Delivery crews and service firms take boilers, copiers, safes and vending machines up and down stairs in buildings without a usable lift. Two or three people now carry each load, and backs and stairs suffer. They need a battery-powered tracked stair-climbing hand truck that one walking person can guide. The load must stay upright and under control on the stairs, and also where stairs meet a landing.

It works indoors and outdoors, in splashing water, from −10 to 40 °C, and must not mark finished floors. If power fails or the operator lets go, it must stop and hold its load. The main switch must also stop a descent. When empty it must roll by hand without power. One person must be able to lift the battery off for charging.

The maker is a sheet-steel and welding shop. Its deburring tumbler takes only small pieces; larger ones are brushed by hand.

| Need | Target or limit |
|---|---|
| Rated load | 300 kg, centred 200 mm from the back support and 600 mm above the load surface |
| Stairs | usually 35°, at most 45°; risers to 180 mm |
| Speed, full load | at least 0.1 m/s |
| Turning space | landing 1,250 mm square |
| Width | 620 mm on stairs; 750 mm when rolled by hand |
| Load surface | at least 450 × 550 mm, at most 150 mm above the floor |
| Grip height | adjustable from 1,200 mm or lower to 1,400 mm or higher |
| Pull at the grips | 300 N at any height, no lasting bend |
| Mass ready for work | at most 125 kg; battery unit at most 20 kg |
| Supply | 24 V, rated 480 W |
| Work per charge | 20 storeys of 3 m, full load |
| Protection | IP54; battery ventilation to EN 62485-2 |
| Volume | 300 a year |

**Design reasoning**

Positions are in mm: x from the upper (rear) tip of the tracks, z from their lug tips. The upper end leads up the stairs.

**1. What the stairs ask**

With an estimated 111 kg of machine, the total is 411 kg, or 4.03 kN. On 45° the slope pulls with 4,030 × sin 45° = 2.85 kN. Nosings lie 180 / sin 35° = 314 mm apart on usual stairs and 255 mm apart on 45°. The track needs a nosing on each side of the weight at all times.

**2. Track length and a raised nose**

The ground run spans 702 mm between wheel centres, more than two pitches of 314. A straight track with 50 mm end radii would meet a 180 mm riser head-on. So the upper end rises at 45° to a drive axis 203 mm high, and the edge meets the track below that axis.

**3. Keeping the weight between the nosings**

A fixed deck is simplest. With the load's centre at x 485, z 732, its weight on 45° would meet the track line at 485 + 732 = 1,217. That is 313 mm past the idler at 904, more than the machine's own 111 kg can balance, so it tips. The deck therefore tilts, up to 57°, about a hinge at x 230, z 125.

Level is not enough on 45°. The deck leans back 2° past level on 35° and 11° on 45°. With the machine's own weight, the line then falls at an estimated x 560 and 520. The nearest track end is 344 and 318 mm away, more than one pitch in each case.

**4. Crossing the top edge**

Without support, the machine drops onto the landing when its weight passes the last nosing. A sprung prop would suit one load only, and this machine carries anything from nothing to 300 kg. A powered arm with two rollers, 167 mm long and pivoted at x 345, reaches the landing first and lowers the machine.

At full swing (109°) on 45°, the roller centres can come within 16 mm of the landing's surface, and the rollers have a radius of 30. That leaves 14 mm in hand, so the weight may fall 14 / sin 45° = 20 mm further down the track than estimated. An arm of 160 mm with 106° of swing would leave 4 mm, which an error of 6 mm uses up. The room under the nose sets the length: folded, the rollers stay 4 mm clear of the nose cross tube.

A deck 1° short of its lean costs about 13 of the 20 mm and leaves 7, hardly more than the shorter arm. So the tracks must wait before the top edge until the deck has its full lean, an interlock that isn't in the model yet; on 45° the lean takes 56° of its 57° of tilt. A load centred 20 mm further out than rated would use up all 20 mm. With a merely level deck the rollers would stay more than 70 mm short, which is what settles the 11° lean.

**5. Drive and turning**

One motor for both tracks would not turn the machine on the spot. Each track gets its own 24 V, 400 W gearmotor with a spring brake.

- **Need:** 2,850 N × 38.2 mm / 2 = 54 Nm a side, or an estimated 68 Nm with guide drag.
- **Available:** 75 Nm at 33 rpm. A 30-tooth pulley of 8 mm pitch moves 240 mm a turn, so this gives 0.13 m/s. The brake holds 120 Nm.
- **Shaft:** 20 mm C45; 75 Nm gives about 85 MPa in torsion on the 16.5 mm left under the keyway. The track's pull bends it too; the combined stress at the keyway is still to be worked out. The outboard bearing alone locates it, and it floats 1.5 mm in the gearbox, so weld scatter puts no thrust on the bearings.
- **Track wheels:** at the motors' 120 Nm peak, each idler bearing sees 3.1 kN. A 6002 has a static rating of about 2.85 kN, so the wheels run on 6202 bearings, rated at 3.75 kN. The remaining 0.6 kN must cover the track's pretension.

The tracks are endless non-marking toothed belts with lugs. They run under polyethylene guides. Each long guide is fixed at one screw and slides on three, because it grows or shrinks about 3 mm more than its steel beam in 30 K.

**6. Tilt and arm actuators**

Both have self-locking screws, so they hold without power.

- **Tilt, 12 kN:** the lever is shortest, 111 mm, with the deck closed, giving 1,330 Nm. A level load asks 2,943 N × 0.255 m = 750 Nm. If the deck trails level by 10°, it asks 1,050 Nm; with the platform's own weight I allow 1,230 Nm. That leaves 100 Nm on an estimate, so the deck's trail must be measured before release. Travel is 430 to 627 mm between pins, within the 200 mm stroke.
- **Arm, 15 kN:** where the rollers meet a level floor it gives 600 Nm. Lifting the loaded rear asks an estimated 2.53 kN × 164 mm = 415 Nm, and 540 Nm with the deck at 15°. At full swing it gives 457 Nm. Even the whole 4.03 kN, on a 73 mm lever, asks only 294 Nm there.
- **Pins:** 12 mm, 42CrMo4; 15 kN gives 67 MPa in double shear and about 415 MPa in bending between the lugs.

**7. Frame and deck**

Each track beam is 80 × 40 × 2 box section in S355. Half the weight at mid-span gives 2,016 N × 702 / 4 = 354 Nm, about 54 MPa. The mid cross tube takes the tilt thrust at about 190 MPa, taken as a simple beam. The platform's 30 × 40 × 2 rails see about 80 MPa. The deck and heel plate are one folded stainless sheet.

**8. Upright, handle and hand rolling**

Two 21.3 mm tubes slide in 25 mm square posts and lock every 130 mm. A 300 N pull at the raised grips acts 1,300 mm above the sockets: 195 Nm a post, about 200 MPa in S355.

Two 180 mm wheels stow on the upright and plug into the nose without tools. Leaning the empty machine back about 21° puts it on them.

**9. Battery, stopping and leads**

Two 12 V, 20 Ah sealed lead batteries hang on the upright in a lift-off box with two louvres of 3.3 cm² each; the standard asks 2.7.

Brakes, contactor coil and logic have their own supply wire through the isolator. The motors cannot feed it, so switching off also closes the brakes in a descent. On long descents a resistor takes what the batteries cannot, up to 200 W. It is rated for 100 W, or 300 W for 40 s; its heating over several storeys must be worked out.

The console has a coiled lead. The tilt actuator's lead turns back in a loop, so it bends gently as the deck moves. Leads enter the controller through slots open at the rim, with their plugs already on.

**Making, at 300 a year**

- Plates and covers: laser-cut, and folded where needed. This asks for straight bends and corner reliefs.
- Beams and frame tubes: sawn box section, drilled in jigs and welded. Arm and actuator pivots are reamed in line after welding.
- Pins, axles, sleeves and wheels: turned. Guides: routed.
- Console shell and base: injection moulded.
- Deck, belly guard and the larger covers: brushed, as the tumbler cannot take them.
- Bought: gearmotors, actuators, tracks, bearings, batteries, rollers, transport wheels, sensors and controls.

**Assembly and service**

1. Weld and plate the chassis; fit gearmotors, pulleys, guides and wheels.
2. Slip the tracks on from the side, then fit the bearing plates and tensioners. Lay the return rollers on the slack tracks.
3. Fit the arm, track covers, arm actuator, belly guard with open controller, and tilt actuator. Plug in the leads, close the controller and fit the motor cover.
4. Hinge the platform; its pins take up the return rollers. Tension the tracks and screw on the deck.
5. Plug in the upright; add battery box, handle and wheels.

For a track change, the hinge pin draws back far enough to free the return roller and still holds the platform.

**Check against the brief**

- Load and stairs: drive torque and balance are not yet shown. The sums leave 7 of 75 Nm on 45° and 30 mm on 35°, both on estimates; guide drag and centre of gravity must be measured. The load stays within 2° of upright on 35°, but leans back 11° on 45°. The landing on 45° is reached by calculation with the rated load and the deck at its full lean, with 14 mm in hand; the landing sequence is to be tested.
- Speed: met, 0.13 m/s.
- Turning: met for the machine, which sweeps 2 × √(557² + 240²) = 1,213 mm about the middle of its ground run with the idlers fully forward. Track scrub and the operator's room are to be tested.
- Width: met, 556 mm; 664 mm with the wheels plugged in.
- Load surface: met, 500 × 637 mm, 132 mm high.
- Grips: met, 1,055 to 1,575 mm.
- Pull: met; the posts yield at about 530 N.
- Mass: met by estimate, 111 kg; battery unit about 17 kg.
- Supply: missed while climbing with full load. The track motors draw an estimated 31 A, or 744 W, on 45° and, in proportion to the torque, about 27 A, or 650 W, on 35°, for 30 to 40 s a storey. The brakes and the moving tilt actuator add up to 270 W. Slowed to 0.1 m/s the track motors would still draw at least 744 × 0.10 / 0.13 = 572 W on 45°, so keeping to 480 W takes both that speed and more efficient, dearer gearmotors.
- Charge: to be tested. On 35°, the longer way, the climb takes 27 A × 40 s = 0.30 Ah a storey, so 20 storeys take 6 Ah, plus the brakes and actuators. At 27 A and at −10 °C the batteries give well under their rated 20 Ah, so the test must cover both.
- Holding, isolator stop, guiding by one person, rolling by hand, floor marks, temperature range, IP54 and airflow through the louvres' fleece: to be tested. Louvre area: met.

One more weak spot remains. The arm actuator's motor passes an estimated 3.8 mm under the closed deck, which may sag 2.2 mm there under full load. Before release, work out what weld tolerances leave of the 1.6 mm; the actuator's foot pin may have to go lower.

The model that follows keeps the present gearmotors, which need not delay it if you can accept 744 W for the track motors during a climb, and about 1,010 W in all while the deck tilts: can you? And may the load lean back 11° on 45° stairs, since a level deck would put the landing out of the arm's reach?

design.py (build123d, millimetres) builds the pieces and their assembly, and ends with product, the parts list, where each made piece names the folder of its shop programs. Its other words: bodies: what moves as one, the first standing still; joins: how the copies of a body hold; joints: a tree, each at 0 in the pose drawn; stops: copies that meet at the end of a range; loops: pins that close a linkage; couples: gears, screws, belts and cables; rolls: how it runs on the floor; cables: drawn only; order: each copy with the way it comes from, and how far; show: about six seconds of the product at work; along: threaded on before the wire is fixed; carries: the load of its use; yearly: how many are made in a year; spec: the ratings, loads, sizes and flows of such a product; drives: what moves each axis; tools: tool points with their payload. Part 1 of 4:

FILE: design.py
"""Tracked stair-climbing load carrier with a tilting platform and a stabilising arm, 300 kg."""

from math import asin, atan2, cos, degrees, dist, hypot, pi, radians, sin, tan

from build123d import *


# Chassis sizes run x from the rear tip of the tracks, z up from the lug tips, y to the left.
# Platform and handle sizes hold with the platform closed and the handle down.
# Across a track unit, t runs outward from the middle of the track.
SIDES = RIGHT, LEFT = -1, 1
TILT, ARM_OUT, HANDLE_OUT = 15, 78, 130
TILT_MAX, ARM_MIN, ARM_MAX, HANDLE_MAX = 57, -1, 109, 520

# Tracks: HTD 8M teeth inside, a cross lug on every seventh
TRACK_Y, TRACK_WIDTH = 210, 60
BELT_PITCH, BELT_TOOTH, BELT_CORD, BELT_BACK, LUG_HEIGHT, TEETH_PER_LUG = 8, 3.4, 0.7, 7.6, 8, 7
TRACK_DEPTH = BELT_TOOTH + BELT_BACK + LUG_HEIGHT
PULLEY_TEETH, PULLEY_WIDTH = 30, 64
GROOVE_DEPTH, GROOVE_R, GROOVE_FLARE, GROOVE_TIP_R = 3.6, 2.7, 7, 0.8  # HTD 8M groove, ISO 13050
PITCH_R = PULLEY_TEETH * BELT_PITCH / (2 * pi)
PULLEY_R = round(PITCH_R - BELT_CORD, 1)
ROOT_R = PULLEY_R - BELT_TOOTH
WHEEL_R, FLANGE_R, WHEEL_HALF = 31, 36, 34
DRIVE, HINGE, IDLER = (53, 203), (230, 125), (904, TRACK_DEPTH + WHEEL_R)
NOSE_ANGLE = 45
RETURN_R, RETURN_HALF, RETURN_SEAT = 28.5, 39.5, 31.92  # return roller: four lug pitches round at the cords; a press fit in acetal for 6804 bearings
RETURN_BEARING_T = RETURN_HALF - 8  # inner face of each 6804
POCKETS, POCKET_R, POCKET_DEPTH = 4, 20, 9  # for the lugs


def slanted(origin, angle, along, up=0):
    """The side-view point so far along a line that falls by angle from origin, and so far above it."""
    c, s = cos(radians(angle)), sin(radians(angle))
    return origin[0] + along * c + up * s, origin[1] - along * s + up * c


def nose(along, up=0):
    return slanted(DRIVE, NOSE_ANGLE, along, up)


BEND = nose((nose(0, WHEEL_R - ROOT_R)[1] - IDLER[1]) / sin(radians(NOSE_ANGLE)), WHEEL_R - ROOT_R)

# Track units
BEAM_HALF, BEAM_HEIGHT, BEAM_WALL = 40, 40, 2
PLATE = 6
UNIT_HALF = BEAM_HALF + PLATE
CHEEK_Y = TRACK_Y - UNIT_HALF
LONG_GUIDE, SHORT_GUIDE = (237, 861), (65, 179)
LONG_TONGUES, SHORT_TONGUES = (10, 10), (36, 11)  # how far they reach beyond the rear and the front end
GUIDE_REBATE, GUIDE_RAMP, RAMP_ANGLE, TONGUE_R = 8, 8, 30, 6.5
GUIDE_BEVEL = 4
LONG_GUIDE_THICK, SHORT_GUIDE_THICK, GUIDE_LIP, GUIDE_CHAMFER, GUIDE_SEAT = 19, 16, 6, 6, 8
GUIDE_CHANNEL, GUIDE_COUNTERBORE = TRACK_WIDTH + 2, 11
RIVET_NUT, SMALL_RIVET_NUT = 7, 6  # holes for M5 and M4
LONG_GUIDE_SCREWS, SHORT_GUIDE_SCREWS = (270, 450, 630, 810), (85, 160)
BEAM_X, BEAM_Z = (238, 853), TRACK_DEPTH + LONG_GUIDE_THICK
LONG_GUIDE_SLOTS, GUIDE_SLIDE = LONG_GUIDE_SCREWS[1:], 8  # the rear screw fixes the long guide; on the others it slides as it warms and cools
LONG_GUIDE_BACK = (LONG_GUIDE[0], BEAM_X[1] - GUIDE_SLIDE / 2)  # room to grow before the beam's end plate
NOSE_BEAM, NOSE_BEAM_UP = (58, 176), SHORT_GUIDE_THICK - ROOT_R
BLOCK_THICK, BLOCK_WIDTH, BLOCK_SCREWS = 16, 50, (-19, 9)
BLOCK_ALONG, BLOCK_UP = NOSE_BEAM[0] - BLOCK_THICK / 2, NOSE_BEAM_UP - GUIDE_REBATE + BLOCK_WIDTH / 2
BEARING_PLATE_R, BEARING_PLATE_END, BEARING_PLATE_THICK, BEARING_LIP = 36, 63, 12, 2
DRIVE_SEAT, WHEEL_SEAT, WHEEL_BEARING = 41.98, 34.98, 11  # N7 for a 6004 and a 6202 bearing, and the width of the 6202
BEARING_T = UNIT_HALF + BEARING_PLATE_THICK - BEARING_LIP - 12  # inner face of the 6004
SLEEVE_D, SLEEVE_BORE, SLEEVE_PROUD, SOCKET_ALONG = 26, 20, 8, 121
CATCH_DEPTH, CATCH_HOLE = SLEEVE_PROUD + BEAM_HALF, 8.5  # from a wheel socket's mouth to its catch
CATCH_BOSS_D, CATCH_BOSS_LENGTH, CATCH_POCKET = 16, 11, (24, 9)  # and the room for it in the guide
HINGE_BORE = 20.2  # round the hinge pin in the cheek
PLATE_PEAK, PLATE_FRONT, PLATE_KNEE = (247, 159), 269, 66
END_PLATE, FORK_THICK, FORK_R = 8, 5, 18
TENSION_T, EYE_D, EYE_BODY, EYE_LENGTH, EYE_BORE_DEPTH = 53, 30, 21, 26, 18
TENSION_ROD, ROD_HOLE = 45, 11  # the idler goes 7 back and 8 forward; slackened, the inner rods enter the front cross tube
KEY_SEATS = ((-74, 56), (0, 63))  # middle and length of the keys, DIN 6885 6 x 6
SHAFT_END, OUTPUT_T, SHAFT_FLOAT = -106, -42, 1.5  # the 6004 alone locates the shaft, which floats in the gearmotor's output
OUTPUT_BEARING_D, OUTPUT_BEARING = 40, (-14, -4)  # the gearbox's own bearing, which locates its output
COLLAR_T = (OUTPUT_T + SHAFT_FLOAT, OUTPUT_T + SHAFT_FLOAT + 4)
CAP_LENGTH = 12

# Covers
COVER, COVER_TOP, COVER_HEM = 2, 108, BEAM_Z + 1.5
COVER_SCREW_Z, NOSE_COVER_SCREW_X, NOSE_COVER_SCREW = 52, 287, (72, -7)
BEAM_COVER_SCREWS = ((314, 789), (314, 774))  # outside, inside
NOSE_COVER_TOP = [(34, 263), (72, 267), (270, 153), (281.5, 110)]
COVER_SEAM = ((300, COVER_HEM), (282, COVER_TOP))
GUARD_R, GUARD_THICK, GUARD_UNDER, GUARD_OVER = 38.5, 1.5, 36, 27  # motor cover: inner radius, slopes of its faces
GUARD_LENGTH, GUARD_HALF = 135, CHEEK_Y - 1
GUARD_SCREW_ROWS = ((38, 136), (127, 150))  # distance down the face, y of the outer screws
VENT_FIRST, VENT_PITCH, VENT_OUTER, VENT_LENGTHS, VENT_WIDTH = 66, 11, 120, (92, 82, 72, 62), 3
LIP_ANGLE = GUARD_OVER + 30
BELLY_THICK, BELLY_NECK, BELLY_WIDE, BELLY_WIDENS = 2, 68, 113, 282
BELLY_TOP_SCREW, BELLY_SCREWS_Y = (142, 100), (-100, 0, 100)


def guard(down, inward=0):
    """A point on the inside of the motor cover's lower face."""
    return slanted(DRIVE, GUARD_UNDER, down, inward - GUARD_R)


# Cross members: x from, x to, z from, z to
MID_TUBE, FRONT_TUBE, CROSS_WALL = (378, 428, 39, 69), (808, 848, 38, 68), 3
NOSE_TUBE, NOSE_TUBE_DEPTH, COVER_BAR = (119, 149), 20, (16, 4)
REST_X, REST_Y = FRONT_TUBE[1] - 18, 161

# Gearmotors: reducer on the drive axis, motor and brake folded back beside it
MOTOR_ANGLE, MOTOR_OFFSET, MOTOR_LENGTH, MOTOR_PCD, MOTOR_SPIGOT = (GUARD_UNDER + GUARD_OVER) / 2, 82, 160, 56, 38
MOTOR_OUTLET = (MOTOR_OFFSET + 46, 0, -74)
MOTOR_SCREWS = [(MOTOR_PCD / 2 * cos(radians(a)), MOTOR_PCD / 2 * sin(radians(a))) for a in range(45, 360, 90)]
MOTOR_DOWELS, DOWEL_D, DOWEL_LENGTH = [(s * MOTOR_PCD / 2, 0) for s in SIDES], 6, 16
DOWEL_SLOT = 7  # one dowel sits in a reamed hole, the other in a slot that points at it: both take the torque, and their distance is free

# Actuators
THRUSTS, ROD_SPEEDS, CLOSED_LENGTHS, STROKES = (12, 15), (7, 5), (430, 400), (200, 100)  # tilt and arm; kN, mm/s
ROD_D, MOTOR_SIDE, EYE_R, EYE_WIDTH, PIN_D = 28, 68, 13, 23, 12
ACTUATOR_OUTLET = (254, -42, 0)
LUG_Y = EYE_WIDTH / 2 + 0.5 + PLATE / 2
TILT_Y, TILT_FOOT, TILT_EYE = -28, (446, 44), (872, 105)
ARM_Y, ARM_FOOT = 102, (FRONT_TUBE[0] - EYE_R - 2, 62)  # the foot pin lies so low that the actuator's motor passes under the laden deck

# Stabilising arm
ARM_PIVOT, ARM_LENGTH, ARM_R, ARM_PLATE, ARM_PLATE_Y = (345, 60), 167, 18, 8, 136
CRANK_START, CRANK_OFFSET, CRANK_RADIUS = 72, 44, 10
ARM_HUB_R, ARM_CABLE_HOLE, ARM_CABLE_D = 23, 42, 9
LEVER_LENGTH, LEVER_ANGLE, LEVER_HUB_R = 54, 33, 20.5
ARM_TUBE_D, ARM_TUBE_BORE, ARM_TUBE_HALF = 32, 18, 160
ROLLER_R, ROLLER_WIDTH = 30, 40
ROLLER_Y = ARM_PLATE_Y - ARM_PLATE / 2 - CRANK_OFFSET / 2
CONTACT_SCREWS = (ARM_LENGTH - 58, ARM_LENGTH - 32)
AXLE_DROP, AXLE_SLANT, CONTACT_GAP = 3, 45, 0.5
PIVOT_D, BUSH_D, BUSH_LENGTH, BUSH_FLANGE = 20, 24, 30, 1.5
ARM_PIN_LENGTH = 122

# Platform
DECK_Z, DECK_THICK, DECK_HALF, DECK_END, DECK_SKIRT, HEEL_TOP = 132, 3, 250, 925, 17, 272
DECK_SCREWS, DECK_HOLES, DECK_HOLE_D = (380, 810), (437, 637, 837), 10.5
POST_X, POST_Y, SOCKET_SIZE, SOCKET_TOP, KNOB_Z = 270, 148, 30, 275, 250
FRAME_REAR, HEEL_X = POST_X - SOCKET_SIZE / 2, POST_X + SOCKET_SIZE / 2
RAIL_TOP, RAIL_HEIGHT, FRAME_WALL = DECK_Z - DECK_THICK, 40, 2
RAIL_Z, RAIL_INNER = RAIL_TOP - RAIL_HEIGHT / 2, POST_Y - SOCKET_SIZE / 2
TIP_PLATE, TIP_TUBE, TIP_SCREW_Y, CLEVIS_BASE = 5, 25, 33, 8
RAIL_END = DECK_END - TIP_PLATE
BOSS_D, BOSS_Y, LOBE_R = 36, (RAIL_INNER - PLATE, CHEEK_Y - 2), 24
RAIL_SCREWS, GUSSET_END = (315, 360), 375
KNOB_D, KNOB_STUD = 22, 8  # the stud stays so far out of its boss
PLUG_X, PLUG_Y, PLUG_Z, PLUG_HOLES = 276, 15, 245, 19
LEAD_CLIP_Y, LEAD_CLIP_Z = 58, 240

# Upright
POST_SIZE, POST_WALL, POST_TOP = 25, 1.5, 930
POST_INNER, POST_FRONT = POST_Y - POST_SIZE / 2, POST_X + POST_SIZE / 2 - 3
RUNG_SIZE, RUNGS_Z, EYES_Z, EYE_OUT, EYE_THICK, PLUNGER_Z, BOSS_LENGTH = 20, (350, 810), (561, 810), 14, 5, 861, 16
PANEL, BAND_Z, BACK_Z, BACK_HOLE = 3, (669, 714), (379, 592), 140
CRADLE_Y, CRADLE_REAR, HANGER = 95.5, 194, (225, 568)
HANGER_D, HANGER_PLAY, MOUTH_HALF, MOUTH_DEPTH, EAR_LEAN, EAR_TOP, EAR_REACH = 10, 0.2, 18, 15, 30, 28, 30
CRADLE_TABS, TAB_LENGTH, TAB_DEPTH = (435, 536), 88, 2
STOW_Y, STOW_Z, STOW_LENGTH, STOW_WHEEL_X = CRADLE_Y + PANEL + SLEEVE_D / 2, 540, 112, 127
TYRE_R, TYRE_WIDTH, RIM_R, HUB_LENGTH = 90, 50, 64, 54
STUB_D, STUB_GROOVE_D, STUB_GROOVE_FLOOR = 19.9, 17.5, 2

# Battery box
BOX_SHEET, BOX_HALF, BOX_X, BOX_Z = 1.5, 93, (181, 277), (389.5, 750.5)
BOX_MID, LID_X, LID_DEPTH, LID_PLAY, LID_SCREW_X, LID_SCREWS = sum(BOX_Z) / 2, 176, 17, 0.2, 187, (-140, 0, 140)
BATTERY, END_PAD, TERMINAL = (77, 181, 167), 12, (-26, 78)
BATTERY_X = BOX_X[1] - BOX_SHEET - BATTERY[0] / 2
SWITCH_BOX, SWITCH_Z = (90, 67, 52), 669
BOX_GLAND_X, BOX_GLAND_Y, GLAND_DROP, GLAND_REACH = 196, -20, 14, 32
LOUVRE, LOUVRE_WINDOW, LOUVRE_X, INLET_Y, OUTLET_Z = (76, 17, 3), (68, 9), 234, -76, 742  # EN 62485-2 asks 2.7 cm2 each for inlet and outlet
VENT_D = 8
BOX_CORNER = (LID_X, BOX_Z[0] - BOX_SHEET)
BUMPER_Y, BUMPER_Z = 80, 736
SWITCH_X, SWITCH_TOP = LID_X - SWITCH_BOX[2] / 2, SWITCH_Z + SWITCH_BOX[1] / 2

# Handle and console
HANDLE_D, HANDLE_WALL, HANDLE_Z, HANDLE_PITCH = 21.3, 2, (290, 995), 130
BAR_Z, BAR_HEIGHT, BAR_HALF = 944, 20, POST_Y + POST_SIZE / 2
BOW_D, BOW_WALL, BOW_RADIUS, BOW_PINS_Z, BOW_PIN_LENGTH = 25.4, 2, 39, (964, 984), 28
BOW_FOOT = BAR_Z + BAR_HEIGHT / 2
BOW_BORE, BOW_BORE_DEPTH, BOW_MOUTH, SPIGOT_D = 21.5, 43, 23, 21.2  # the reamed foot of a bow, and the turned end of the tube in it
GRIP, GRIP_CORNER_Y, BOW_KNEE_Z, CRADLE_HALF = (138, 1055), 214, 1036, 46
CONSOLE_AT, CONSOLE_ANGLE = (182, 981), 55
CONSOLE_HALF, CONSOLE_LENGTH, CONSOLE_DEPTH, CONSOLE_WALL, CRADLE_SHEET = 42, 168, 32, 3, 2
DRAFT, INLET_D = 1, 12.3
CONSOLE_GASKET, CONSOLE_RIM = 2, CONSOLE_WALL + 1.3
JOYSTICK_U, DISPLAY_U, KEYPAD_U, KEYPAD_THICK = 32, 132, (60, 112), 1.5
KEY_CAP, KEY_WEB, KEY_WEB_THICK, KEY_GAP = (13, 7), 3, 0.8, 0.2  # each cap hangs in a thin web, its peg just over the switch
KEYS = [(s * v, u) for s in SIDES for v, u in ((20, 101), (18, 87), (16, 73))]
CONSOLE_POSTS = [(s * v, u) for s in SIDES for v, u in ((29, 53), (26, 151))]
CONSOLE_FEET = [(s * 22, u) for s in SIDES for u in (22, 70)]
KEY_BOARD, KEY_BOARD_U, KEY_BOARD_W, BOARD_THICK = (68, 84), 102, 19, 1.6
SOUNDER = (-14, 16)
BOARD_SEAT = KEY_BOARD_W + BOARD_THICK
SCREW_CORE = 2.4  # at its mouth
KEY_BOARD_HOLES = [(s * 30, u) for s in SIDES for u in (-37, 9)]

# Controller and sensors
CASE, CASE_X, CASE_SHEET = (108, 134, 51), 270, 2
CASE_Z = MID_TUBE[2]
CASE_SCREWS = [(x, s * y) for x, y in ((-42, 38), (25, 50)) for s in SIDES]
DRIVE_BOARD, STANDOFF, LID_SPACER = (98, 124), 8, 45
DRIVE_BOARD_HOLES = [(x, y) for x in (-44, 44) for y in (-57, 57)]
BOARD_TOP = STANDOFF + BOARD_THICK
GASKET, LID_Z, LID_SIZE = 5, BOARD_TOP + LID_SPACER, (CASE[0] + 4, CASE[1] + 4)
HEAT_PAD, HEAT_PAD_AT = (20, 36, 6.5), (-27, 40)  # under the bridges of the track motors
ENTRY_Z, ENTRY_WIDTH, ENTRY_PITCH, SIDE_ENTRY_X = 43, 11, 16, 22  # slots for the leads, open at the rim
REAR_ENTRIES = {lead: ENTRY_PITCH * k for k, lead in enumerate(("right motor", "plus", "minus", "key", "modem", "console", "left motor"), -3)}
FRONT_ENTRIES = {lead: 1.25 * ENTRY_PITCH * (k - 2.5) for k, lead in enumerate(("drop", "tilt", "resistor", "sonar", "incline", "arm"))}
ENTRIES = {**{lead: ((-CASE[0] / 2, y), (-1, 0, 0)) for lead, y in REAR_ENTRIES.items()}, **{lead: ((CASE[0] / 2, y), (1, 0, 0)) for lead, y in FRONT_ENTRIES.items()},
           **{lead: ((SIDE_ENTRY_X, s * CASE[1] / 2), (0, s, 0)) for s, lead in zip(SIDES, ("right contact", "left contact"))}}
BOARD_PLUGS = {"right motor": (-11.5, -40), "left motor": (-11.5, 40), "tilt": (11.5, -40), "arm": (11.5, 40), "plus": (-14, -10), "minus": (-14, 0), "key": (-34, 0), "modem": (-14, 10), "console": (-2, 23),
               "resistor": (45, -6), "drop": (34, -57.5), "sonar": (38, 0), "incline": (38, 17), "right contact": (SIDE_ENTRY_X, -57.5), "left contact": (SIDE_ENTRY_X, 57.5)}
CONSOLE_PLUGS = {"lead": (12, -37), "joystick": (-13, -37), "display": (0, 36.5)}
CONTACTOR, CONTACTOR_SIZE, CONTACTOR_SCREWS = (183, 118), (38, 34, 28), 25
RESISTOR, RESISTOR_SIZE, RESISTOR_SCREWS = (525, BEAM_Z + BEAM_HEIGHT / 2), (136, BEAM_HEIGHT, 20), 75  # on the right beam, which takes its heat
SONAR, SONAR_SCREWS = (452, 20), 15  # out of sight of the arm
INCLINE_Y, INCLINE_SCREWS = 24, 24
HOOD_Z, HOOD_SCREWS, HOOD_TOP_SCREWS, CLIP_Y = 53, 33, 20, -90

# The rated load's centre: so far from the heel plate and over the deck
LOAD_KG, LOAD_OUT, LOAD_UP = 300, 200, 600


def turned(point, about, angle):
    """A side-view point swung anticlockwise about another."""
    return slanted(about, -angle, point[0] - about[0], point[1] - about[1])


def heading(a, b):
    return degrees(atan2(b[1] - a[1], b[0] - a[0]))


ROLLER_AT = slanted(ARM_PIVOT, -ARM_OUT, -ARM_LENGTH)
LEVER_AT = slanted(ARM_PIVOT, -ARM_OUT - LEVER_ANGLE, LEVER_LENGTH)
TILT_EYE_AT = turned(TILT_EYE, HINGE, TILT)
PITCH = heading(ROLLER_AT, IDLER) - degrees(asin((IDLER[1] - ROLLER_R) / dist(ROLLER_AT, IDLER)))

# Metric coarse threads: pitch, clearance hole, hexagon key
THREADS = {3: (0.5, 3.4, 2), 4: (0.7, 4.5, 2.5), 5: (0.8, 5.5, 3), 6: (1, 6.6, 4), 8: (1.25, 9, 5), 10: (1.5, 11, 6)}
UP, DOWN, FORE, AFT, PORT, STARBOARD = (0, 0, 1), (0, 0, -1), (1, 0, 0), (-1, 0, 0), (0, 1, 0), (0, -1, 0)
ON_FLOOR, HANGING = (Align.CENTER, Align.CENTER, Align.MIN), (Align.CENTER, Align.CENTER, Align.MAX)


# ---------------------------------------------------------------- sketches and features

def rounded_path(points, closed=False):
    """Lines through the points, each given as (point, radius); a radius of 0 leaves a sharp corner."""
    spots = [Vector(p) for p, _ in points]
    legs = []
    for k, (spot, (_, radius)) in enumerate(zip(spots, points)):
        if not radius:
            legs.append((spot, None, spot))
            continue
        back, on = (spots[k - 1] - spot).normalized(), (spots[(k + 1) % len(spots)] - spot).normalized()
        half = radians(back.get_angle(on)) / 2
        reach = radius / tan(half)
        legs.append((spot + back * reach, spot + (back + on).normalized() * (radius / sin(half) - radius), spot + on * reach))
    edges = []
    for k, (start, middle, end) in enumerate(legs):
        if middle is not None:
            edges.append(Edge.make_three_point_arc(start, middle, end))
        following = legs[(k + 1) % len(legs)][0]
        if (closed or k + 1 < len(legs)) and (following - end).length > 1e-6:
            edges.append(Edge.make_line(end, following))
    return Wire(edges)


def outline(*points):
    """A face through (x, y) or (x, y, corner radius)."""
    area = sum(a[0] * b[1] - b[0] * a[1] for a, b in zip(points, points[1:] + points[:1]))
    return Face(rounded_path([(p[:2], p[2] if len(p) > 2 else 0) for p in (points if area > 0 else points[::-1])], closed=True))


def strip(path, thickness, radius):
    """The section of a folded sheet that lies to the left of path; radius is inside the bends, unless a point has its own."""
    spots = [Vector(p[:2]) for p in path]
    lefts = [Vector(UP).cross((b - a).normalized()) for a, b in zip(spots, spots[1:])]
    near, far = [], []
    for k, spot in enumerate(spots):
        before, after = lefts[max(k - 1, 0)], lefts[min(k, len(lefts) - 1)]
        other = spot + (before + after) * (thickness / (1 + before.dot(after)))
        inside = path[k][2] if len(path[k]) > 2 else radius
        radii = (0, 0) if k in (0, len(spots) - 1) else (inside + thickness, inside) if before.cross(after).Z > 0 else (inside, inside + thickness)
        near.append((spot.X, spot.Y, radii[0]))
        far.append((other.X, other.Y, radii[1]))
    return outline(*near, *far[::-1])


def belt_round(a, ra, b, rb):
    """The face inside a band round two circles."""
    way, lean = heading(a, b), degrees(asin((ra - rb) / dist(a, b)))
    on = lambda centre, r, angle: Vector(slanted(centre, -way - angle, r))
    return Face(Wire([Edge.make_line(on(a, ra, lean - 90), on(b, rb, lean - 90)), Edge.make_three_point_arc(on(b, rb, lean - 90), on(b, rb, 0), on(b, rb, 90 - lean)),
                      Edge.make_line(on(b, rb, 90 - lean), on(a, ra, 90 - lean)), Edge.make_three_point_arc(on(a, ra, 90 - lean), on(a, ra, 180), on(a, ra, lean - 90))]))


def half_section(*points):
    """The face to revolve about Z, through (diameter, z) or (diameter, z, chamfer)."""
    corners = []
    for k, point in enumerate(points):
        spot = Vector(point[0] / 2, point[1])
        if len(point) > 2:
            for other in (points[k - 1], points[(k + 1) % len(points)]):
                corners.append(spot + (Vector(other[0] / 2, other[1]) - spot).normalized() * point[2])
        else:
            corners.append(spot)
    return Plane.XZ * outline(*[(c.X, c.Y) for c in corners])


def tube_section(width, height, wall):
    """A cold-formed box section, corners twice the wall."""
    ring = lambda w, h, r: outline((-w, -h, r), (w, -h, r), (w, h, r), (-w, h, r)).outer_wire()
    return Face(ring(width / 2, height / 2, 2 * wall), [ring(width / 2 - wall, height / 2 - wall, wall)])


def facing(point, way, across=None):
    return Location(Plane(origin=point, x_dir=across, z_dir=way))


def drill(points, way, d, depth):
    """Holes from points on a face, going in along way."""
    with Locations(*[facing(p, way) for p in points]):
        Cylinder(d / 2, depth, align=ON_FLOOR, mode=Mode.SUBTRACT)


def countersink(points, way, thread, depth):
    """Seats for ISO 10642 heads."""
    drill(points, way, THREADS[thread][1], depth)
    with Locations(*[facing(p, way) for p in points]):
        Cone(1.12 * thread, thread / 2, 0.62 * thread, align=ON_FLOOR, mode=Mode.SUBTRACT)


def tap(points, way, thread, depth):
    """Blind tapped holes, drilled three pitches deeper."""
    pitch = THREADS[thread][0]
    core = round(thread - pitch, 1)
    drill(points, way, thread, depth)
    drill(points, way, core, depth + 3 * pitch)
    with Locations(*[facing(Vector(p) + Vector(way) * (depth + 3 * pitch), way) for p in points]):
        Cone(core / 2, 0, 0.3 * core, align=ON_FLOOR, mode=Mode.SUBTRACT)


def block(x, y, z, mode=Mode.ADD):
    """A box between two values on each axis."""
    with Locations((sum(x) / 2, sum(y) / 2, sum(z) / 2)):
        Box(abs(x[1] - x[0]), abs(y[1] - y[0]), abs(z[1] - z[0]), mode=mode)


def boss(points, way, d, height):
    with Locations(*[facing(p, way) for p in points]):
        Cylinder(d / 2, height, align=ON_FLOOR)


def drafted_boss(points, way, d, height):
    """A moulded boss, d across at its tip."""
    with Locations(*[facing(p, way) for p in points]):
        Cone(d / 2 + height * tan(radians(DRAFT)), d / 2, height, align=ON_FLOOR)


def tray(length, width, height, sheet):
    """A folded open box on z = 0, with a relief in each bottom corner."""
    x, y, bend = length / 2, width / 2, 2 * sheet
    extrude(Plane.XZ * strip([(-x, height), (-x, 0), (x, 0), (x, height)], sheet, sheet), y - bend, both=True)
    extrude(Plane.YZ * strip([(-y, height), (-y, 0), (y, 0), (y, height)], sheet, sheet), x - bend, both=True)
    for s in SIDES:
        block((-x, x), (s * y, s * (y - sheet)), (bend + sheet, height))
        block((s * x, s * (x - sheet)), (sheet + 0.3 - y, y - sheet - 0.3), (bend + sheet, height))


def left_hand(part):
    with BuildPart() as mirrored:
        add(part)
        mirror(about=Plane.XY, mode=Mode.REPLACE)
    return mirrored.part


def about(origin, *points):
    """Side-view points as seen from a piece's own origin."""
    return [(p[0] - origin[0], p[1] - origin[1], *p[2:]) for p in points]


def at_height(z, points):
    return [(p[0], p[1], z) for p in points]


# ---------------------------------------------------------------- chassis weldment

def make_track_beam():
    """It serves on either side; the holes that stay free drain the plating bath."""
    length, covers = BEAM_X[1] - BEAM_X[0], sorted({NOSE_COVER_SCREW_X, *BEAM_COVER_SCREWS[0], *BEAM_COVER_SCREWS[1]})
    with BuildPart() as beam:
        extrude(Plane.YZ * Pos(0, BEAM_HEIGHT / 2) * tube_section(2 * BEAM_HALF, BEAM_HEIGHT, BEAM_WALL), length, dir=FORE)
        drill([(ARM_PIVOT[0] - BEAM_X[0], -BEAM_HALF, ARM_PIVOT[1] - BEAM_Z)], PORT, SLEEVE_D - 2, 2 * BEAM_HALF)
        for s in SIDES:
            drill([(x - BEAM_X[0], s * BEAM_HALF, COVER_SCREW_Z - BEAM_Z) for x in covers], (0, -s, 0), SMALL_RIVET_NUT, BEAM_WALL)
        drill([(RESISTOR[0] + s * RESISTOR_SCREWS - BEAM_X[0], BEAM_HALF, RESISTOR[1] - BEAM_Z) for s in SIDES], STARBOARD, SMALL_RIVET_NUT, BEAM_WALL)
        drill([(x - BEAM_X[0], 0, 0) for x in LONG_GUIDE_SCREWS], UP, RIVET_NUT, BEAM_WALL)
    return beam.part


def make_nose_beam():
    with BuildPart() as beam:
        extrude(Plane.YZ * Pos(0, BEAM_HEIGHT / 2) * tube_section(2 * BEAM_HALF, BEAM_HEIGHT, BEAM_WALL), NOSE_BEAM[1] - NOSE_BEAM[0], dir=FORE)
        drill([(SOCKET_ALONG - NOSE_BEAM[0], -BEAM_HALF, -NOSE_BEAM_UP)], PORT, SLEEVE_D - 2, 2 * BEAM_HALF)
        for s in SIDES:
            drill([(NOSE_COVER_SCREW[0] - NOSE_BEAM[0], s * BEAM_HALF, NOSE_COVER_SCREW[1] - NOSE_BEAM_UP)], (0, -s, 0), SMALL_RIVET_NUT, BEAM_WALL)
        drill([(a - NOSE_BEAM[0], 0, 0) for a in SHORT_GUIDE_SCREWS], UP, RIVET_NUT, BEAM_WALL)
        drill([(SOCKET_ALONG - NOSE_BEAM[0], 0, 0)], UP, CATCH_BOSS_D, BEAM_WALL)
    return beam.part


def make_end_block_right():
    """Closes the nose beam, carries the bearing plate and backs the short guide's tongue"""
    with BuildPart() as bar:
        block((-BLOCK_THICK / 2, BLOCK_THICK / 2), (-BLOCK_WIDTH / 2, BLOCK_WIDTH / 2), (-BEAM_HALF, UNIT_HALF))
        tap([(0, up - BLOCK_UP, UNIT_HALF) for up in BLOCK_SCREWS], DOWN, 8, 17)
    return bar.part


def make_end_block_left():
    return left_hand(make_end_block_right())


def bend_corner():
    """The lower edge that side plates and cheeks share, notched for the two guides."""
    low, under = TRACK_DEPTH + 2, 2 - ROOT_R
    corner = nose((nose(0, under)[1] - low) / sin(radians(NOSE_ANGLE)), under)
    return [(*nose(SHORT_GUIDE[1] + 1, NOSE_BEAM_UP + 1), 2), (*nose(SHORT_GUIDE[1] + 1, under), 2), (*corner, 70), (LONG_GUIDE[0] - 1, low, 2),
            (LONG_GUIDE[0] - 1, BEAM_Z + 1, 2), (PLATE_FRONT, BEAM_Z + 1, 2), (PLATE_FRONT, PLATE_KNEE, 20)]


def make_side_plate_right():
    with BuildPart() as plate:
        extrude(outline(*about(HINGE, *bend_corner(), (*PLATE_PEAK, 24), (*nose(141, 9), 4), (*nose(146, NOSE_BEAM_UP + 1), 2))), PLATE / 2, both=True)
        countersink(at_height(PLATE / 2, about(HINGE, HINGE, BEND)), DOWN, 8, PLATE)
    return plate.part


def make_side_plate_left():
    return left_hand(make_side_plate_right())


def cheek_top(along, gap=0):
    return slanted(DRIVE, GUARD_OVER, along, GUARD_R + gap)


def guard_tip(gap=0):
    """Where the two faces of the motor cover would meet behind the drive axis."""
    return slanted(DRIVE, MOTOR_ANGLE, -(GUARD_R + gap) / sin(radians(GUARD_UNDER - GUARD_OVER) / 2))


def make_inner_cheek():
    """Carries the gearmotor, the hinge pin and the bend axle. A peg of the welding jig holds its hinge bore in line with the other"""
    in_hole, in_slot = (slanted(DRIVE, MOTOR_ANGLE, *p) for p in MOTOR_DOWELS)
    with BuildPart() as plate:
        extrude(outline(*about(DRIVE, *bend_corner(), (*cheek_top(202), 24), (*guard_tip(), GUARD_R), (*guard(58), 2), (*nose(SHORT_GUIDE[0] - 2, NOSE_BEAM_UP + 1), 2))), PLATE / 2, both=True)
        for d, points in ((MOTOR_SPIGOT + 0.3, [DRIVE]), (THREADS[6][1], [slanted(DRIVE, MOTOR_ANGLE, *p) for p in MOTOR_SCREWS]), (HINGE_BORE, [HINGE]), (THREADS[8][1], [BEND]),
                          (DOWEL_D, [in_hole]), (4, [(CONTACTOR[0], CONTACTOR[1] + s * CONTACTOR_SCREWS) for s in SIDES])):
            drill(at_height(PLATE / 2, about(DRIVE, *points)), DOWN, d, PLATE)
        with BuildSketch():
            with Locations(*about(DRIVE, in_slot)):
                SlotOverall(DOWEL_SLOT, DOWEL_D, rotation=-MOTOR_ANGLE)
        extrude(amount=PLATE / 2, both=True, mode=Mode.SUBTRACT)
    return plate.part


def make_beam_end_plate():
    """Its two ears are open slots for the tension rods."""
    ear, top = TENSION_T + 10, BEAM_Z + BEAM_HEIGHT - IDLER[1]
    half = [(BEAM_HALF, -FORK_R - 2, 2), (BEAM_HALF, -11.5), (ear, -11.5, 3), (ear, 13, 3), (BEAM_HALF, 13), (BEAM_HALF, top, 4)]
    with BuildPart() as plate:
        with BuildSketch():
            add(outline(*half, *[(-p[0], *p[1:]) for p in half[::-1]]))
            with Locations(*[(s * ear, 0) for s in SIDES]):
                SlotCenterToCenter(2 * (ear - TENSION_T), THREADS[8][1], mode=Mode.SUBTRACT)
        extrude(amount=END_PLATE)
    return plate.part


def make_idler_fork():
    back, tip = BEAM_X[1] + END_PLATE - IDLER[0], 32
    with BuildPart() as plate:
        with BuildSketch():
            add(outline((back, -FORK_R), (tip, -FORK_R, FORK_R), (tip, FORK_R, FORK_R), (back, FORK_R)))
            SlotCenterToCenter(26, 15.3, mode=Mode.SUBTRACT)
        extrude(amount=FORK_THICK / 2, both=True)
    return plate.part


def sleeve_section():
    """Passes through a beam; z = 0 under its collar."""
    length = 2 * BEAM_HALF
    return half_section((SLEEVE_BORE, -length, 0.5), (SLEEVE_D - 2.2, -length, 0.5), (SLEEVE_D - 2.2, 0), (SLEEVE_D + 2, 0), (SLEEVE_D + 2, SLEEVE_PROUD, 0.5), (SLEEVE_BORE, SLEEVE_PROUD, 0.5))


def make_sleeve():
    """The seat of an arm pin, which a set screw in its collar locks."""
    with BuildPart() as sleeve:
        revolve(sleeve_section())
        drill([(SLEEVE_D / 2 + 1, 0, SLEEVE_PROUD / 2)], AFT, 4, SLEEVE_D / 2)
    return sleeve.part


def make_wheel_socket():
    """Takes a transport wheel's stub in the nose."""
    with BuildPart() as socket:
        revolve(sleeve_section())
        drill([(SLEEVE_D / 2, 0, SLEEVE_PROUD - CATCH_DEPTH)], AFT, CATCH_HOLE, SLEEVE_D / 2)
    return socket.part


def make_catch_boss():
    """Stands on the wheel socket, through the nose beam's floor, and holds the spring plunger"""
    d = CATCH_BOSS_D - 0.2
    with BuildPart() as sleeve:
        revolve(half_section((8, 0), (d, 0, 0.5), (d, CATCH_BOSS_LENGTH, 0.5), (8, CATCH_BOSS_LENGTH)))
    return sleeve.part


def cross_tube(size):
    extrude(Plane.XZ * tube_section(size[1] - size[0], size[3] - size[2], CROSS_WALL), TRACK_Y - BEAM_HALF, both=True)


def make_mid_cross_tube():
    with BuildPart() as tube:
        cross_tube(MID_TUBE)
        drill([(0, y, (MID_TUBE[2] - MID_TUBE[3]) / 2) for y in BELLY_SCREWS_Y], UP, RIVET_NUT, CROSS_WALL)
    return tube.part


def make_front_cross_tube():
    with BuildPart() as tube:
        cross_tube(FRONT_TUBE)
        drill([((FRONT_TUBE[1] - FRONT_TUBE[0]) / 2, s * HOOD_SCREWS, 0) for s in SIDES], AFT, SMALL_RIVET_NUT, CROSS_WALL)
        drill([(0, CLIP_Y, (FRONT_TUBE[3] - FRONT_TUBE[2]) / 2)], DOWN, SMALL_RIVET_NUT, CROSS_WALL)
        drill([((FRONT_TUBE[1] - FRONT_TUBE[0]) / 2, s * (TRACK_Y - TENSION_T), IDLER[1] - sum(FRONT_TUBE[2:]) / 2) for s in SIDES], AFT, ROD_HOLE, 2 * CROSS_WALL)
    return tube.part


def make_nose_cross_tube():
    middle, (row, outer) = sum(NOSE_TUBE) / 2, GUARD_SCREW_ROWS[1]
    with BuildPart() as tube:
        extrude(Plane.XZ * Pos(0, NOSE_TUBE_DEPTH / 2) * tube_section(NOSE_TUBE[1] - NOSE_TUBE[0], NOSE_TUBE_DEPTH, BEAM_WALL), CHEEK_Y, both=True)
        drill([(row - middle, y, 0) for y in (-outer, 0, outer)] + [(BELLY_TOP_SCREW[0] - middle, s * BELLY_TOP_SCREW[1], 0) for s in SIDES], UP, SMALL_RIVET_NUT, BEAM_WALL)
    return tube.part


def make_cover_bar():
    """Takes the upper screws of the motor cover"""
    outer = GUARD_SCREW_ROWS[0][1]
    with BuildPart() as bar:
        Box(COVER_BAR[0], 2 * CHEEK_Y, COVER_BAR[1], align=ON_FLOOR)
        drill([(0, y, 0) for y in (-outer, 0, outer)], UP, 4, COVER_BAR[1])
    return bar.part


def lug(radius, *corners):
    """A clevis plate round an actuator's pin."""
    with BuildPart() as plate:
        with BuildSketch():
            Circle(radius)
            add(outline(*corners))
        extrude(amount=PLATE / 2, both=True)
        drill([(0, 0, PLATE / 2)], DOWN, PIN_D, PLATE)
    return plate.part


def touching(point, radius, turn):
    """Where a line from point touches a circle about the origin."""
    return slanted((0, 0), -heading((0, 0), point) - turn * (90 - degrees(asin(radius / hypot(*point)))), radius)


def make_tilt_foot_lug():
    low, high = about(TILT_FOOT, (MID_TUBE[1], MID_TUBE[2]), (MID_TUBE[1], MID_TUBE[3] - 2))
    return lug(16, high, low, touching(low, 16, 1), touching(high, 16, -1))


def make_arm_foot_lug():
    """It sits round the cross tube's corner, so that the thrust bears on the rear face."""
    corner, heel, toe = about(ARM_FOOT, (FRONT_TUBE[0], FRONT_TUBE[3]), (FRONT_TUBE[0], FRONT_TUBE[2] + 2 * CROSS_WALL), (FRONT_TUBE[1] - 4, FRONT_TUBE[3]))
    crest, radius = (toe[0] - 2, toe[1] + 11), 16
    with BuildPart() as plate:
        with BuildSketch():
            Circle(radius)
            add(outline(touching(heel, radius, -1), heel, corner, toe, crest, touching(crest, radius, 1)))
            add(outline(corner, heel, (toe[0], heel[1]), toe), mode=Mode.SUBTRACT)
        extrude(amount=PLATE / 2, both=True)
        drill([(0, 0, PLATE / 2)], DOWN, PIN_D, PLATE)
    return plate.part


def make_rest_bracket():
    """The closed platform lies on its flange."""
    height = RAIL_TOP - RAIL_HEIGHT - FRONT_TUBE[3] - 0.2
    with BuildPart() as bracket:
        extrude(Plane.YZ * strip([(0, 0), (0, height), (-24, height)], PANEL, PANEL), 14, both=True)
    return bracket.part


# ---------------------------------------------------------------- tracks and their drives

def track_runs():
    """The cord line of a track: for each wheel its centre, signed radius, first heading, length of wrap, and the straight after it."""
    cord = BELT_TOOTH + BELT_CORD
    wheels = [(DRIVE, PITCH_R), (BEND, WHEEL_R + cord), (IDLER, WHEEL_R + cord), (HINGE, BELT_CORD - BELT_BACK - RETURN_R)]
    straights = []
    for (a, ra), (b, rb) in zip(wheels, wheels[1:] + wheels[:1]):
        lean = asin((rb - ra) / dist(a, b))
        straights.append((radians(heading(a, b)) - lean, dist(a, b) * cos(lean)))
    return [(centre, r, straights[k - 1][0], abs(r) * ((straights[k][0] - straights[k - 1][0]) * r / abs(r) % (2 * pi)), straights[k][1]) for k, (centre, r) in enumerate(wheels)]


TRACK_RUNS = track_runs()
TRACK_LENGTH = sum(wrap + straight for *_, wrap, straight in TRACK_RUNS)
TRACK_TEETH = round(TRACK_LENGTH / BELT_PITCH)
TRACK_LUGS = round(TRACK_TEETH / TEETH_PER_LUG)
PULLEY_PHASE = degrees(TRACK_RUNS[0][2]) - 90
LUG_PITCH, LUG_ON_FLOOR = TRACK_LENGTH / TRACK_LUGS, sum(TRACK_RUNS[0][3:] + TRACK_RUNS[1][3:]) + TRACK_RUNS[2][1] * radians(PITCH)
POCKET_PHASE = 90 + degrees(TRACK_RUNS[3][2] + (LUG_ON_FLOOR + sum(TRACK_RUNS[3][3:]) - TRACK_LENGTH) % LUG_PITCH / TRACK_RUNS[3][1])


def on_track(run, out):
    """The point so far along the cord line and so far outside it."""
    run %= TRACK_LENGTH
    for centre, r, first, wrap, straight in TRACK_RUNS:
        if run <= wrap + straight + 1e-9:
            return Vector(slanted(centre, -degrees(first + min(run, wrap) / r), max(run - wrap, 0), -r - out))
        run -= wrap + straight


def make_track():
    def through(*points):
        a, b, c = (on_track(*p) for p in points)
        return Edge.make_line(a, c) if (b - a).cross(c - a).length < 0.2 else Edge.make_three_point_arc(a, b, c)

    tooth, step, flank = TRACK_LENGTH / TRACK_TEETH, LUG_PITCH, 0.3 * BELT_PITCH
    root, back = -BELT_CORD, BELT_BACK - BELT_CORD
    tip = back + LUG_HEIGHT
    inner, outer = [], []
    for run in (k * tooth for k in range(TRACK_TEETH)):
        inner += [through((run - flank, root), (run, root - BELT_TOOTH), (run + flank, root)), Edge.make_line(on_track(run + flank, root), on_track(run + tooth - flank, root))]
    for run in (LUG_ON_FLOOR + k * step for k in range(TRACK_LUGS)):
        outer += [Edge.make_line(on_track(run - 15, back), on_track(run - 6, tip)), through((run - 6, tip), (run, tip), (run + 6, tip)),
                  Edge.make_line(on_track(run + 6, tip), on_track(run + 15, back)), through((run + 15, back), (run + step / 2, back), (run + step - 15, back))]
    with BuildPart() as track:
        extrude(Face(Wire(outer), [Wire(inner)]), TRACK_WIDTH / 2, both=True)
    return track.part


def keyway(z0, z1):
    """DIN 6885 keyway for a 20 bore."""
    block((0, 12.8), (-3, 3), (z0, z1), Mode.SUBTRACT)


def pulley_corners():
    """The outline of the toothed bar, as (x, y, corner radius): each groove is a V with a round root, between two rounded tips."""
    flare = radians(GROOVE_FLARE)
    apex = PULLEY_R - GROOVE_DEPTH + GROOVE_R - GROOVE_R / sin(flare)
    tip = GROOVE_FLARE - degrees(asin(apex * sin(flare) / PULLEY_R))
    return [(*slanted((0, 0), -360 * k / PULLEY_TEETH - angle, r), radius) for k in range(PULLEY_TEETH)
            for angle, r, radius in ((-tip, PULLEY_R, GROOVE_TIP_R), (0, apex, GROOVE_R), (tip, PULLEY_R, GROOVE_TIP_R))]


def make_drive_pulley():
    half = PULLEY_WIDTH / 2
    with BuildPart() as pulley:
        extrude(outline(*pulley_corners()), BEARING_T, both=True)
        revolve(half_section((20, COLLAR_T[1], 0.5), (36, COLLAR_T[1], 0.5), (36, -half), (2 * PULLEY_R + 2, -half, 1.5), (2 * PULLEY_R + 2, half, 1.5), (36, half),
                             (36, BEARING_T - 2, 0.5), (27, BEARING_T - 2), (27, BEARING_T), (20, BEARING_T, 0.5)), mode=Mode.INTERSECT)
        keyway(COLLAR_T[1], BEARING_T)
    return pulley.part


def make_drive_shaft():
    """The end is the seat of a 6004 bearing"""
    end = BEARING_T + 11.5
    with BuildPart() as shaft:
        revolve(half_section((0, SHAFT_END), (19.97, SHAFT_END, 1), (19.97, COLLAR_T[0]), (25, COLLAR_T[0], 0.3), (25, COLLAR_T[1], 0.3), (19.97, COLLAR_T[1]),
                             (19.97, end, 0.5), (0, end)))
        tap([(0, 0, end)], DOWN, 8, 16)
        with BuildSketch(Plane.YZ.offset(6.5)):
            for middle, length in KEY_SEATS:
                with Locations((0, middle)):
                    SlotOverall(length, 6, rotation=90)
        extrude(amount=4, mode=Mode.SUBTRACT)
    return shaft.part


def make_shaft_cap():
    with BuildPart() as cap:
        revolve(half_section((0, 0), (26, 0, 0.3), (26, 4), (35, 4, 0.3), (35, CAP_LENGTH, 1), (0, CAP_LENGTH)))
        countersink([(0, 0, CAP_LENGTH)], DOWN, 8, CAP_LENGTH)
    return cap.part


def make_bearing_plate_right():
    """The seat takes a 6004 bearing from the inside."""
    r, top = BEARING_PLATE_R, BEARING_PLATE_THICK
    with BuildPart() as plate:
        with BuildSketch():
            Circle(r)
            add(outline((0, r), touching((BEARING_PLATE_END, -31), r, -1), (BEARING_PLATE_END, -31, 3), (BEARING_PLATE_END, r, 3)))
        extrude(amount=top)
        revolve(half_section((0, 0), (DRIVE_SEAT + 1, 0), (DRIVE_SEAT, 0.5), (DRIVE_SEAT, top - BEARING_LIP), (38, top - BEARING_LIP), (38, top), (0, top)), mode=Mode.SUBTRACT)
        countersink([(BLOCK_ALONG, up, top) for up in BLOCK_SCREWS], DOWN, 8, top)
    return plate.part


def make_bearing_plate_left():
    return left_hand(make_bearing_plate_right())


def make_track_wheel():
    """Idler and bend wheel, with a seat for a 6202 bearing in each end."""
    half = [(27, WHEEL_HALF - WHEEL_BEARING), (WHEEL_SEAT, WHEEL_HALF - WHEEL_BEARING), (WHEEL_SEAT, WHEEL_HALF, 0.5), (2 * FLANGE_R, WHEEL_HALF, 0.5), (2 * FLANGE_R, GUIDE_CHANNEL / 2), (2 * WHEEL_R, GUIDE_CHANNEL / 2)]
    with BuildPart() as wheel:
        revolve(half_section(*half, *[(p[0], -p[1], *p[2:]) for p in half[::-1]]))
    return wheel.part


def wheel_axle(half):
    with BuildPart() as axle:
        revolve(half_section((0, -half), (14.98, -half, 0.5), (14.98, half, 0.5), (0, half)))
        for s in SIDES:
            tap([(0, 0, s * half)], (0, 0, -s), 8, 17)
    return axle.part


def make_bend_axle():
    """Side plate and cheek are welded over a gauge of this length."""
    return wheel_axle(BEAM_HALF)


def make_idler_axle():
    """It ends short of the eyes' floors, so that their screws clamp the forks."""
    return wheel_axle(BEAM_HALF + EYE_BORE_DEPTH - 0.5)


def make_bearing_spacer():
    """Between the inner rings in a track wheel"""
    half = WHEEL_HALF - WHEEL_BEARING
    with BuildPart() as spacer:
        revolve(half_section((15.1, -half), (20, -half, 0.3), (20, half, 0.3), (15.1, half)))
    return spacer.part


def make_bend_spacer():
    with BuildPart() as spacer:
        revolve(half_section((15.1, 0), (20, 0, 0.3), (20, BEAM_HALF - WHEEL_HALF - 0.1, 0.3), (15.1, BEAM_HALF - WHEEL_HALF - 0.1)))
    return spacer.part


def make_tension_eye():
    """A cup on the end of the idler axle, pushed by the tension rod."""
    with BuildPart() as eye:
        revolve(half_section((15.1, 0, 0.5), (EYE_D, 0, 0.5), (EYE_D, EYE_BODY, 1), (23, EYE_BODY), (23, EYE_LENGTH, 0.5), (0, EYE_LENGTH), (0, EYE_BORE_DEPTH), (15.1, EYE_BORE_DEPTH)))
        countersink([(0, 0, EYE_LENGTH)], DOWN, 8, EYE_LENGTH)
        drill([(-EYE_D / 2, 0, TENSION_T - BEAM_HALF)], FORE, 8, EYE_D / 2)
    return eye.part


def make_hinge_pin():
    """Carries the platform and the return roller. Drawn back to the cheek, it frees the track and still holds the platform"""
    head = BOSS_Y[0] - 0.5 - TRACK_Y
    with BuildPart() as pin:
        revolve(half_section((0, head - 4), (26, head - 4, 0.5), (26, head), (PIVOT_D - 0.06, head), (PIVOT_D - 0.06, BEAM_HALF, 1), (0, BEAM_HALF)))
        tap([(0, 0, BEAM_HALF)], DOWN, 8, 17)
    return pin.part

def make_return_roller():
    """Holds the upper run down under the covers. The belt's back rolls on its lands and the lugs mesh with its pockets, so the run keeps its length"""
    half = [(29, RETURN_BEARING_T), (RETURN_SEAT, RETURN_BEARING_T), (RETURN_SEAT, RETURN_HALF, 0.5), (2 * RETURN_R, RETURN_HALF, 1)]
    with BuildPart() as roller:
        revolve(half_section(*half, *[(p[0], -p[1], *p[2:]) for p in half[::-1]]))
        with PolarLocations(RETURN_R - POCKET_DEPTH + POCKET_R, POCKETS, start_angle=180 / POCKETS):
            Cylinder(POCKET_R, 2 * RETURN_HALF, mode=Mode.SUBTRACT)
    return roller.part


def tongue_corners(length, tongues):
    """Half the plan of a guide with its two tongues, rear to front, as (x, y, corner radius)."""
    half = TRACK_WIDTH / 2
    return [(-tongues[0], half, 0), (0, half, TONGUE_R), (0, UNIT_HALF, 0), (length, UNIT_HALF, 0), (length, half, TONGUE_R), (length + tongues[1], half, 0)]


def guide(ends, back, tongues, thick, screws):
    """A slide rail that hangs under z = 0; the track's teeth run in its channel. At each end a tongue reaches in between the wheel's flanges and leads the teeth on by a ramp."""
    length, low, lip, rise = ends[1] - ends[0], -thick - GUIDE_LIP, GUIDE_CHANNEL / 2, GUIDE_RAMP * tan(radians(RAMP_ANGLE))
    rear, front, plan = -tongues[0], length + tongues[1], tongue_corners(length, tongues)
    first, last = (x - ends[0] for x in back)
    side = outline((rear, -GUIDE_REBATE), (rear, rise - thick), (rear + GUIDE_RAMP, -thick), (0, -thick), (0, low), (length, low), (length, -thick), (front - GUIDE_RAMP, -thick), (front, rise - thick),
                   (front, -GUIDE_REBATE), (last, -GUIDE_REBATE), (last, -GUIDE_BEVEL), (last - GUIDE_BEVEL, 0), (first + GUIDE_BEVEL, 0), (first, -GUIDE_BEVEL), (first, -GUIDE_REBATE))
    with BuildPart() as rail:
        extrude(Plane.XZ * side, UNIT_HALF, both=True)
        extrude(outline(*plan, *[(x, -y, r) for x, y, r in plan[::-1]]), -low, dir=DOWN, mode=Mode.INTERSECT)
        block((0, length), (-lip, lip), (low, -thick), Mode.SUBTRACT)
        for s in SIDES:
            extrude(Plane.YZ * outline((s * UNIT_HALF, low), (s * UNIT_HALF, low + GUIDE_CHAMFER), (s * (UNIT_HALF - GUIDE_CHAMFER), low)), length, dir=FORE, mode=Mode.SUBTRACT)
        for x, s in zip((length, 0), SIDES):
            extrude(Plane.XZ * outline((x, low), (x, low + GUIDE_CHAMFER), (x + s * GUIDE_CHAMFER, low)), UNIT_HALF, both=True, mode=Mode.SUBTRACT)
        drill([(x - ends[0], 0, 0) for x in screws], DOWN, THREADS[5][1], thick)
        drill([(x - ends[0], 0, -GUIDE_SEAT) for x in screws], DOWN, GUIDE_COUNTERBORE, thick)
    return rail.part


def make_long_guide():
    blank = guide(LONG_GUIDE, LONG_GUIDE_BACK, LONG_TONGUES, LONG_GUIDE_THICK, LONG_GUIDE_SCREWS[:1])
    with BuildPart() as rail:
        add(blank)
        for width, depth in ((THREADS[5][1], 0), (GUIDE_COUNTERBORE, GUIDE_SEAT)):
            with BuildSketch(Plane.XY.offset(-depth)):
                with Locations(*[(x - LONG_GUIDE[0], 0) for x in LONG_GUIDE_SLOTS]):
                    SlotCenterToCenter(GUIDE_SLIDE, width)
            extrude(amount=-LONG_GUIDE_THICK, mode=Mode.SUBTRACT)
    return rail.part


def make_short_guide():
    blank = guide(SHORT_GUIDE, SHORT_GUIDE, SHORT_TONGUES, SHORT_GUIDE_THICK, SHORT_GUIDE_SCREWS)
    with BuildPart() as rail:
        add(blank)
        drill([(SOCKET_ALONG - SHORT_GUIDE[0], 0, 0)], DOWN, *CATCH_POCKET)
    return rail.part


# ---------------------------------------------------------------- covers

def track_cover(top, web, walls, screws):
    """A channel over a track unit, in side view. top: its upper edge, rear to front; web: the two points between which the walls fold down."""
    outside, bend = BEAM_HALF + COVER, 2 * COVER
    way = (Vector(web[1]) - Vector(web[0])).normalized()
    along = Plane(origin=web[0], x_dir=way, z_dir=UP)
    length = dist(*web)
    with BuildPart() as cover:
        for s, wall in zip((1, -1), walls):
            extrude(Pos(0, 0, s * (BEAM_HALF + COVER / 2)) * outline(*wall), COVER / 2, both=True)
        split(bisect_by=Plane(origin=along.from_local_coords((0, -bend)), z_dir=along.y_dir), keep=Keep.BOTTOM)
        extrude(strip(top[::-1], COVER, COVER), BEAM_HALF - 0.7, both=True)
        with Locations(along.location):
            for s in SIDES:
                block((-COVER, length + COVER), (-COVER, 0), (s * BEAM_HALF, s * (outside - bend)), Mode.SUBTRACT)
        section = strip([(outside, -bend - 1), (outside, 0), (-outside, 0), (-outside, -bend - 1)], COVER, COVER)
        extrude(Plane(origin=web[0], x_dir=DOWN, z_dir=way) * section, length, dir=way)
        for s, points in zip((1, -1), screws):
            drill(at_height(s * outside, points), (0, 0, -s), THREADS[4][1], COVER)
    return cover.part


def beam_cover(*window):
    """window: the front end and the top of the gap in its inner wall."""
    rear, brow, tip, notch = (COVER_SEAM[1][0] + 1.5, COVER_TOP), (IDLER[0], COVER_TOP), (IDLER[0] + 28, 100.5), BEAM_X[1] - 2
    heel = (COVER_SEAM[0][0] + 1.5, COVER_HEM)
    front = [(876, 71, 3), (IDLER[0] - 6, 89, 30), (IDLER[0] + 23, 81, 2), tip, brow, rear]
    outer = [heel, (notch, COVER_HEM, 2), (notch, 71, 3), *front]
    gap = lambda x0, x1, z: [(x0, COVER_HEM, 2), (x0, z, 4), (x1, z, 4), (x1, COVER_HEM, 2)]
    inner = [heel, *gap(ARM_PIVOT[0] - 17, *window), (FRONT_TUBE[0] - 6, COVER_HEM, 2), (FRONT_TUBE[0] - 6, 74, 4), (878, 74, 3), *front[1:]]
    screws = [[(x, COVER_SCREW_Z) for x in row] for row in BEAM_COVER_SCREWS]
    return track_cover([rear, brow, tip], (rear, (brow[0] - 4, COVER_TOP)), (outer, inner), screws)


def make_beam_cover_right():
    """Its inner wall passes over the braking resistor"""
    return beam_cover(RESISTOR[0] + RESISTOR_SCREWS + 12, BEAM_Z + BEAM_HEIGHT + 4)


def make_beam_cover_left():
    return left_hand(beam_cover(MID_TUBE[1] + 6, ARM_PIVOT[1] + 17))


def make_nose_cover_right():
    top, gap = NOSE_COVER_TOP, 1.5
    slope = -heading(top[1], top[2])
    leg = [(PLATE_FRONT + gap, PLATE_KNEE, 20), (PLATE_FRONT + gap, COVER_HEM, 2), (*COVER_SEAM[0], 2), top[2], top[1], top[0], (40, 242, 2)]
    outer = [(*nose(-16, BEARING_PLATE_R + gap), 20), (*nose(BEARING_PLATE_END + gap, BEARING_PLATE_R + gap), 2), (*nose(BEARING_PLATE_END + gap, NOSE_BEAM_UP + gap), 2),
             (*nose(SOCKET_ALONG - 20, NOSE_BEAM_UP + gap), 2), (*nose(SOCKET_ALONG - 20, 16), 3), (*nose(141, 16), 2), (PLATE_PEAK[0] + 1, PLATE_PEAK[1] + 3, 25), *leg]
    inner = [(*cheek_top(-9, gap), 20), (*cheek_top(203, gap), 25), *leg]
    low = (NOSE_COVER_SCREW_X, COVER_SCREW_Z)
    return track_cover(top, (slanted(top[1], slope, 4), slanted(top[2], slope, -5)), (outer, inner), ([low, nose(*NOSE_COVER_SCREW)], [low]))


def make_nose_cover_left():
    return left_hand(make_nose_cover_right())


def guard_plane(inward=0):
    """The lower face of the motor cover in a side-view piece: x down the face, y across, z into the nose."""
    return Plane(origin=about(DRIVE, guard(0, inward))[0], x_dir=slanted((0, 0), GUARD_UNDER, 1), z_dir=slanted((0, 0), GUARD_UNDER, 0, 1))


def guard_lip(down):
    """A point on the outside of the motor cover's upper lip."""
    return slanted(cheek_top(118, GUARD_THICK), LIP_ANGLE, down)


def make_motor_cover():
    path = about(DRIVE, guard_lip(13), guard_lip(0), (*guard_tip(GUARD_THICK), GUARD_R), guard(GUARD_LENGTH, -GUARD_THICK))
    face = guard_plane(-GUARD_THICK)
    with BuildPart() as cover:
        extrude(strip(path, GUARD_THICK, GUARD_THICK), GUARD_HALF, both=True)
        with BuildSketch(face):
            for k, length in enumerate(VENT_LENGTHS):
                with Locations(*[(VENT_FIRST + k * VENT_PITCH, s * (VENT_OUTER - length / 2)) for s in SIDES]):
                    SlotOverall(length, VENT_WIDTH, rotation=90)
            with Locations(*[(row, y) for row, outer in GUARD_SCREW_ROWS for y in (-outer, 0, outer)]):
                Circle(THREADS[4][1] / 2)
        extrude(amount=GUARD_THICK, mode=Mode.SUBTRACT)
    return cover.part
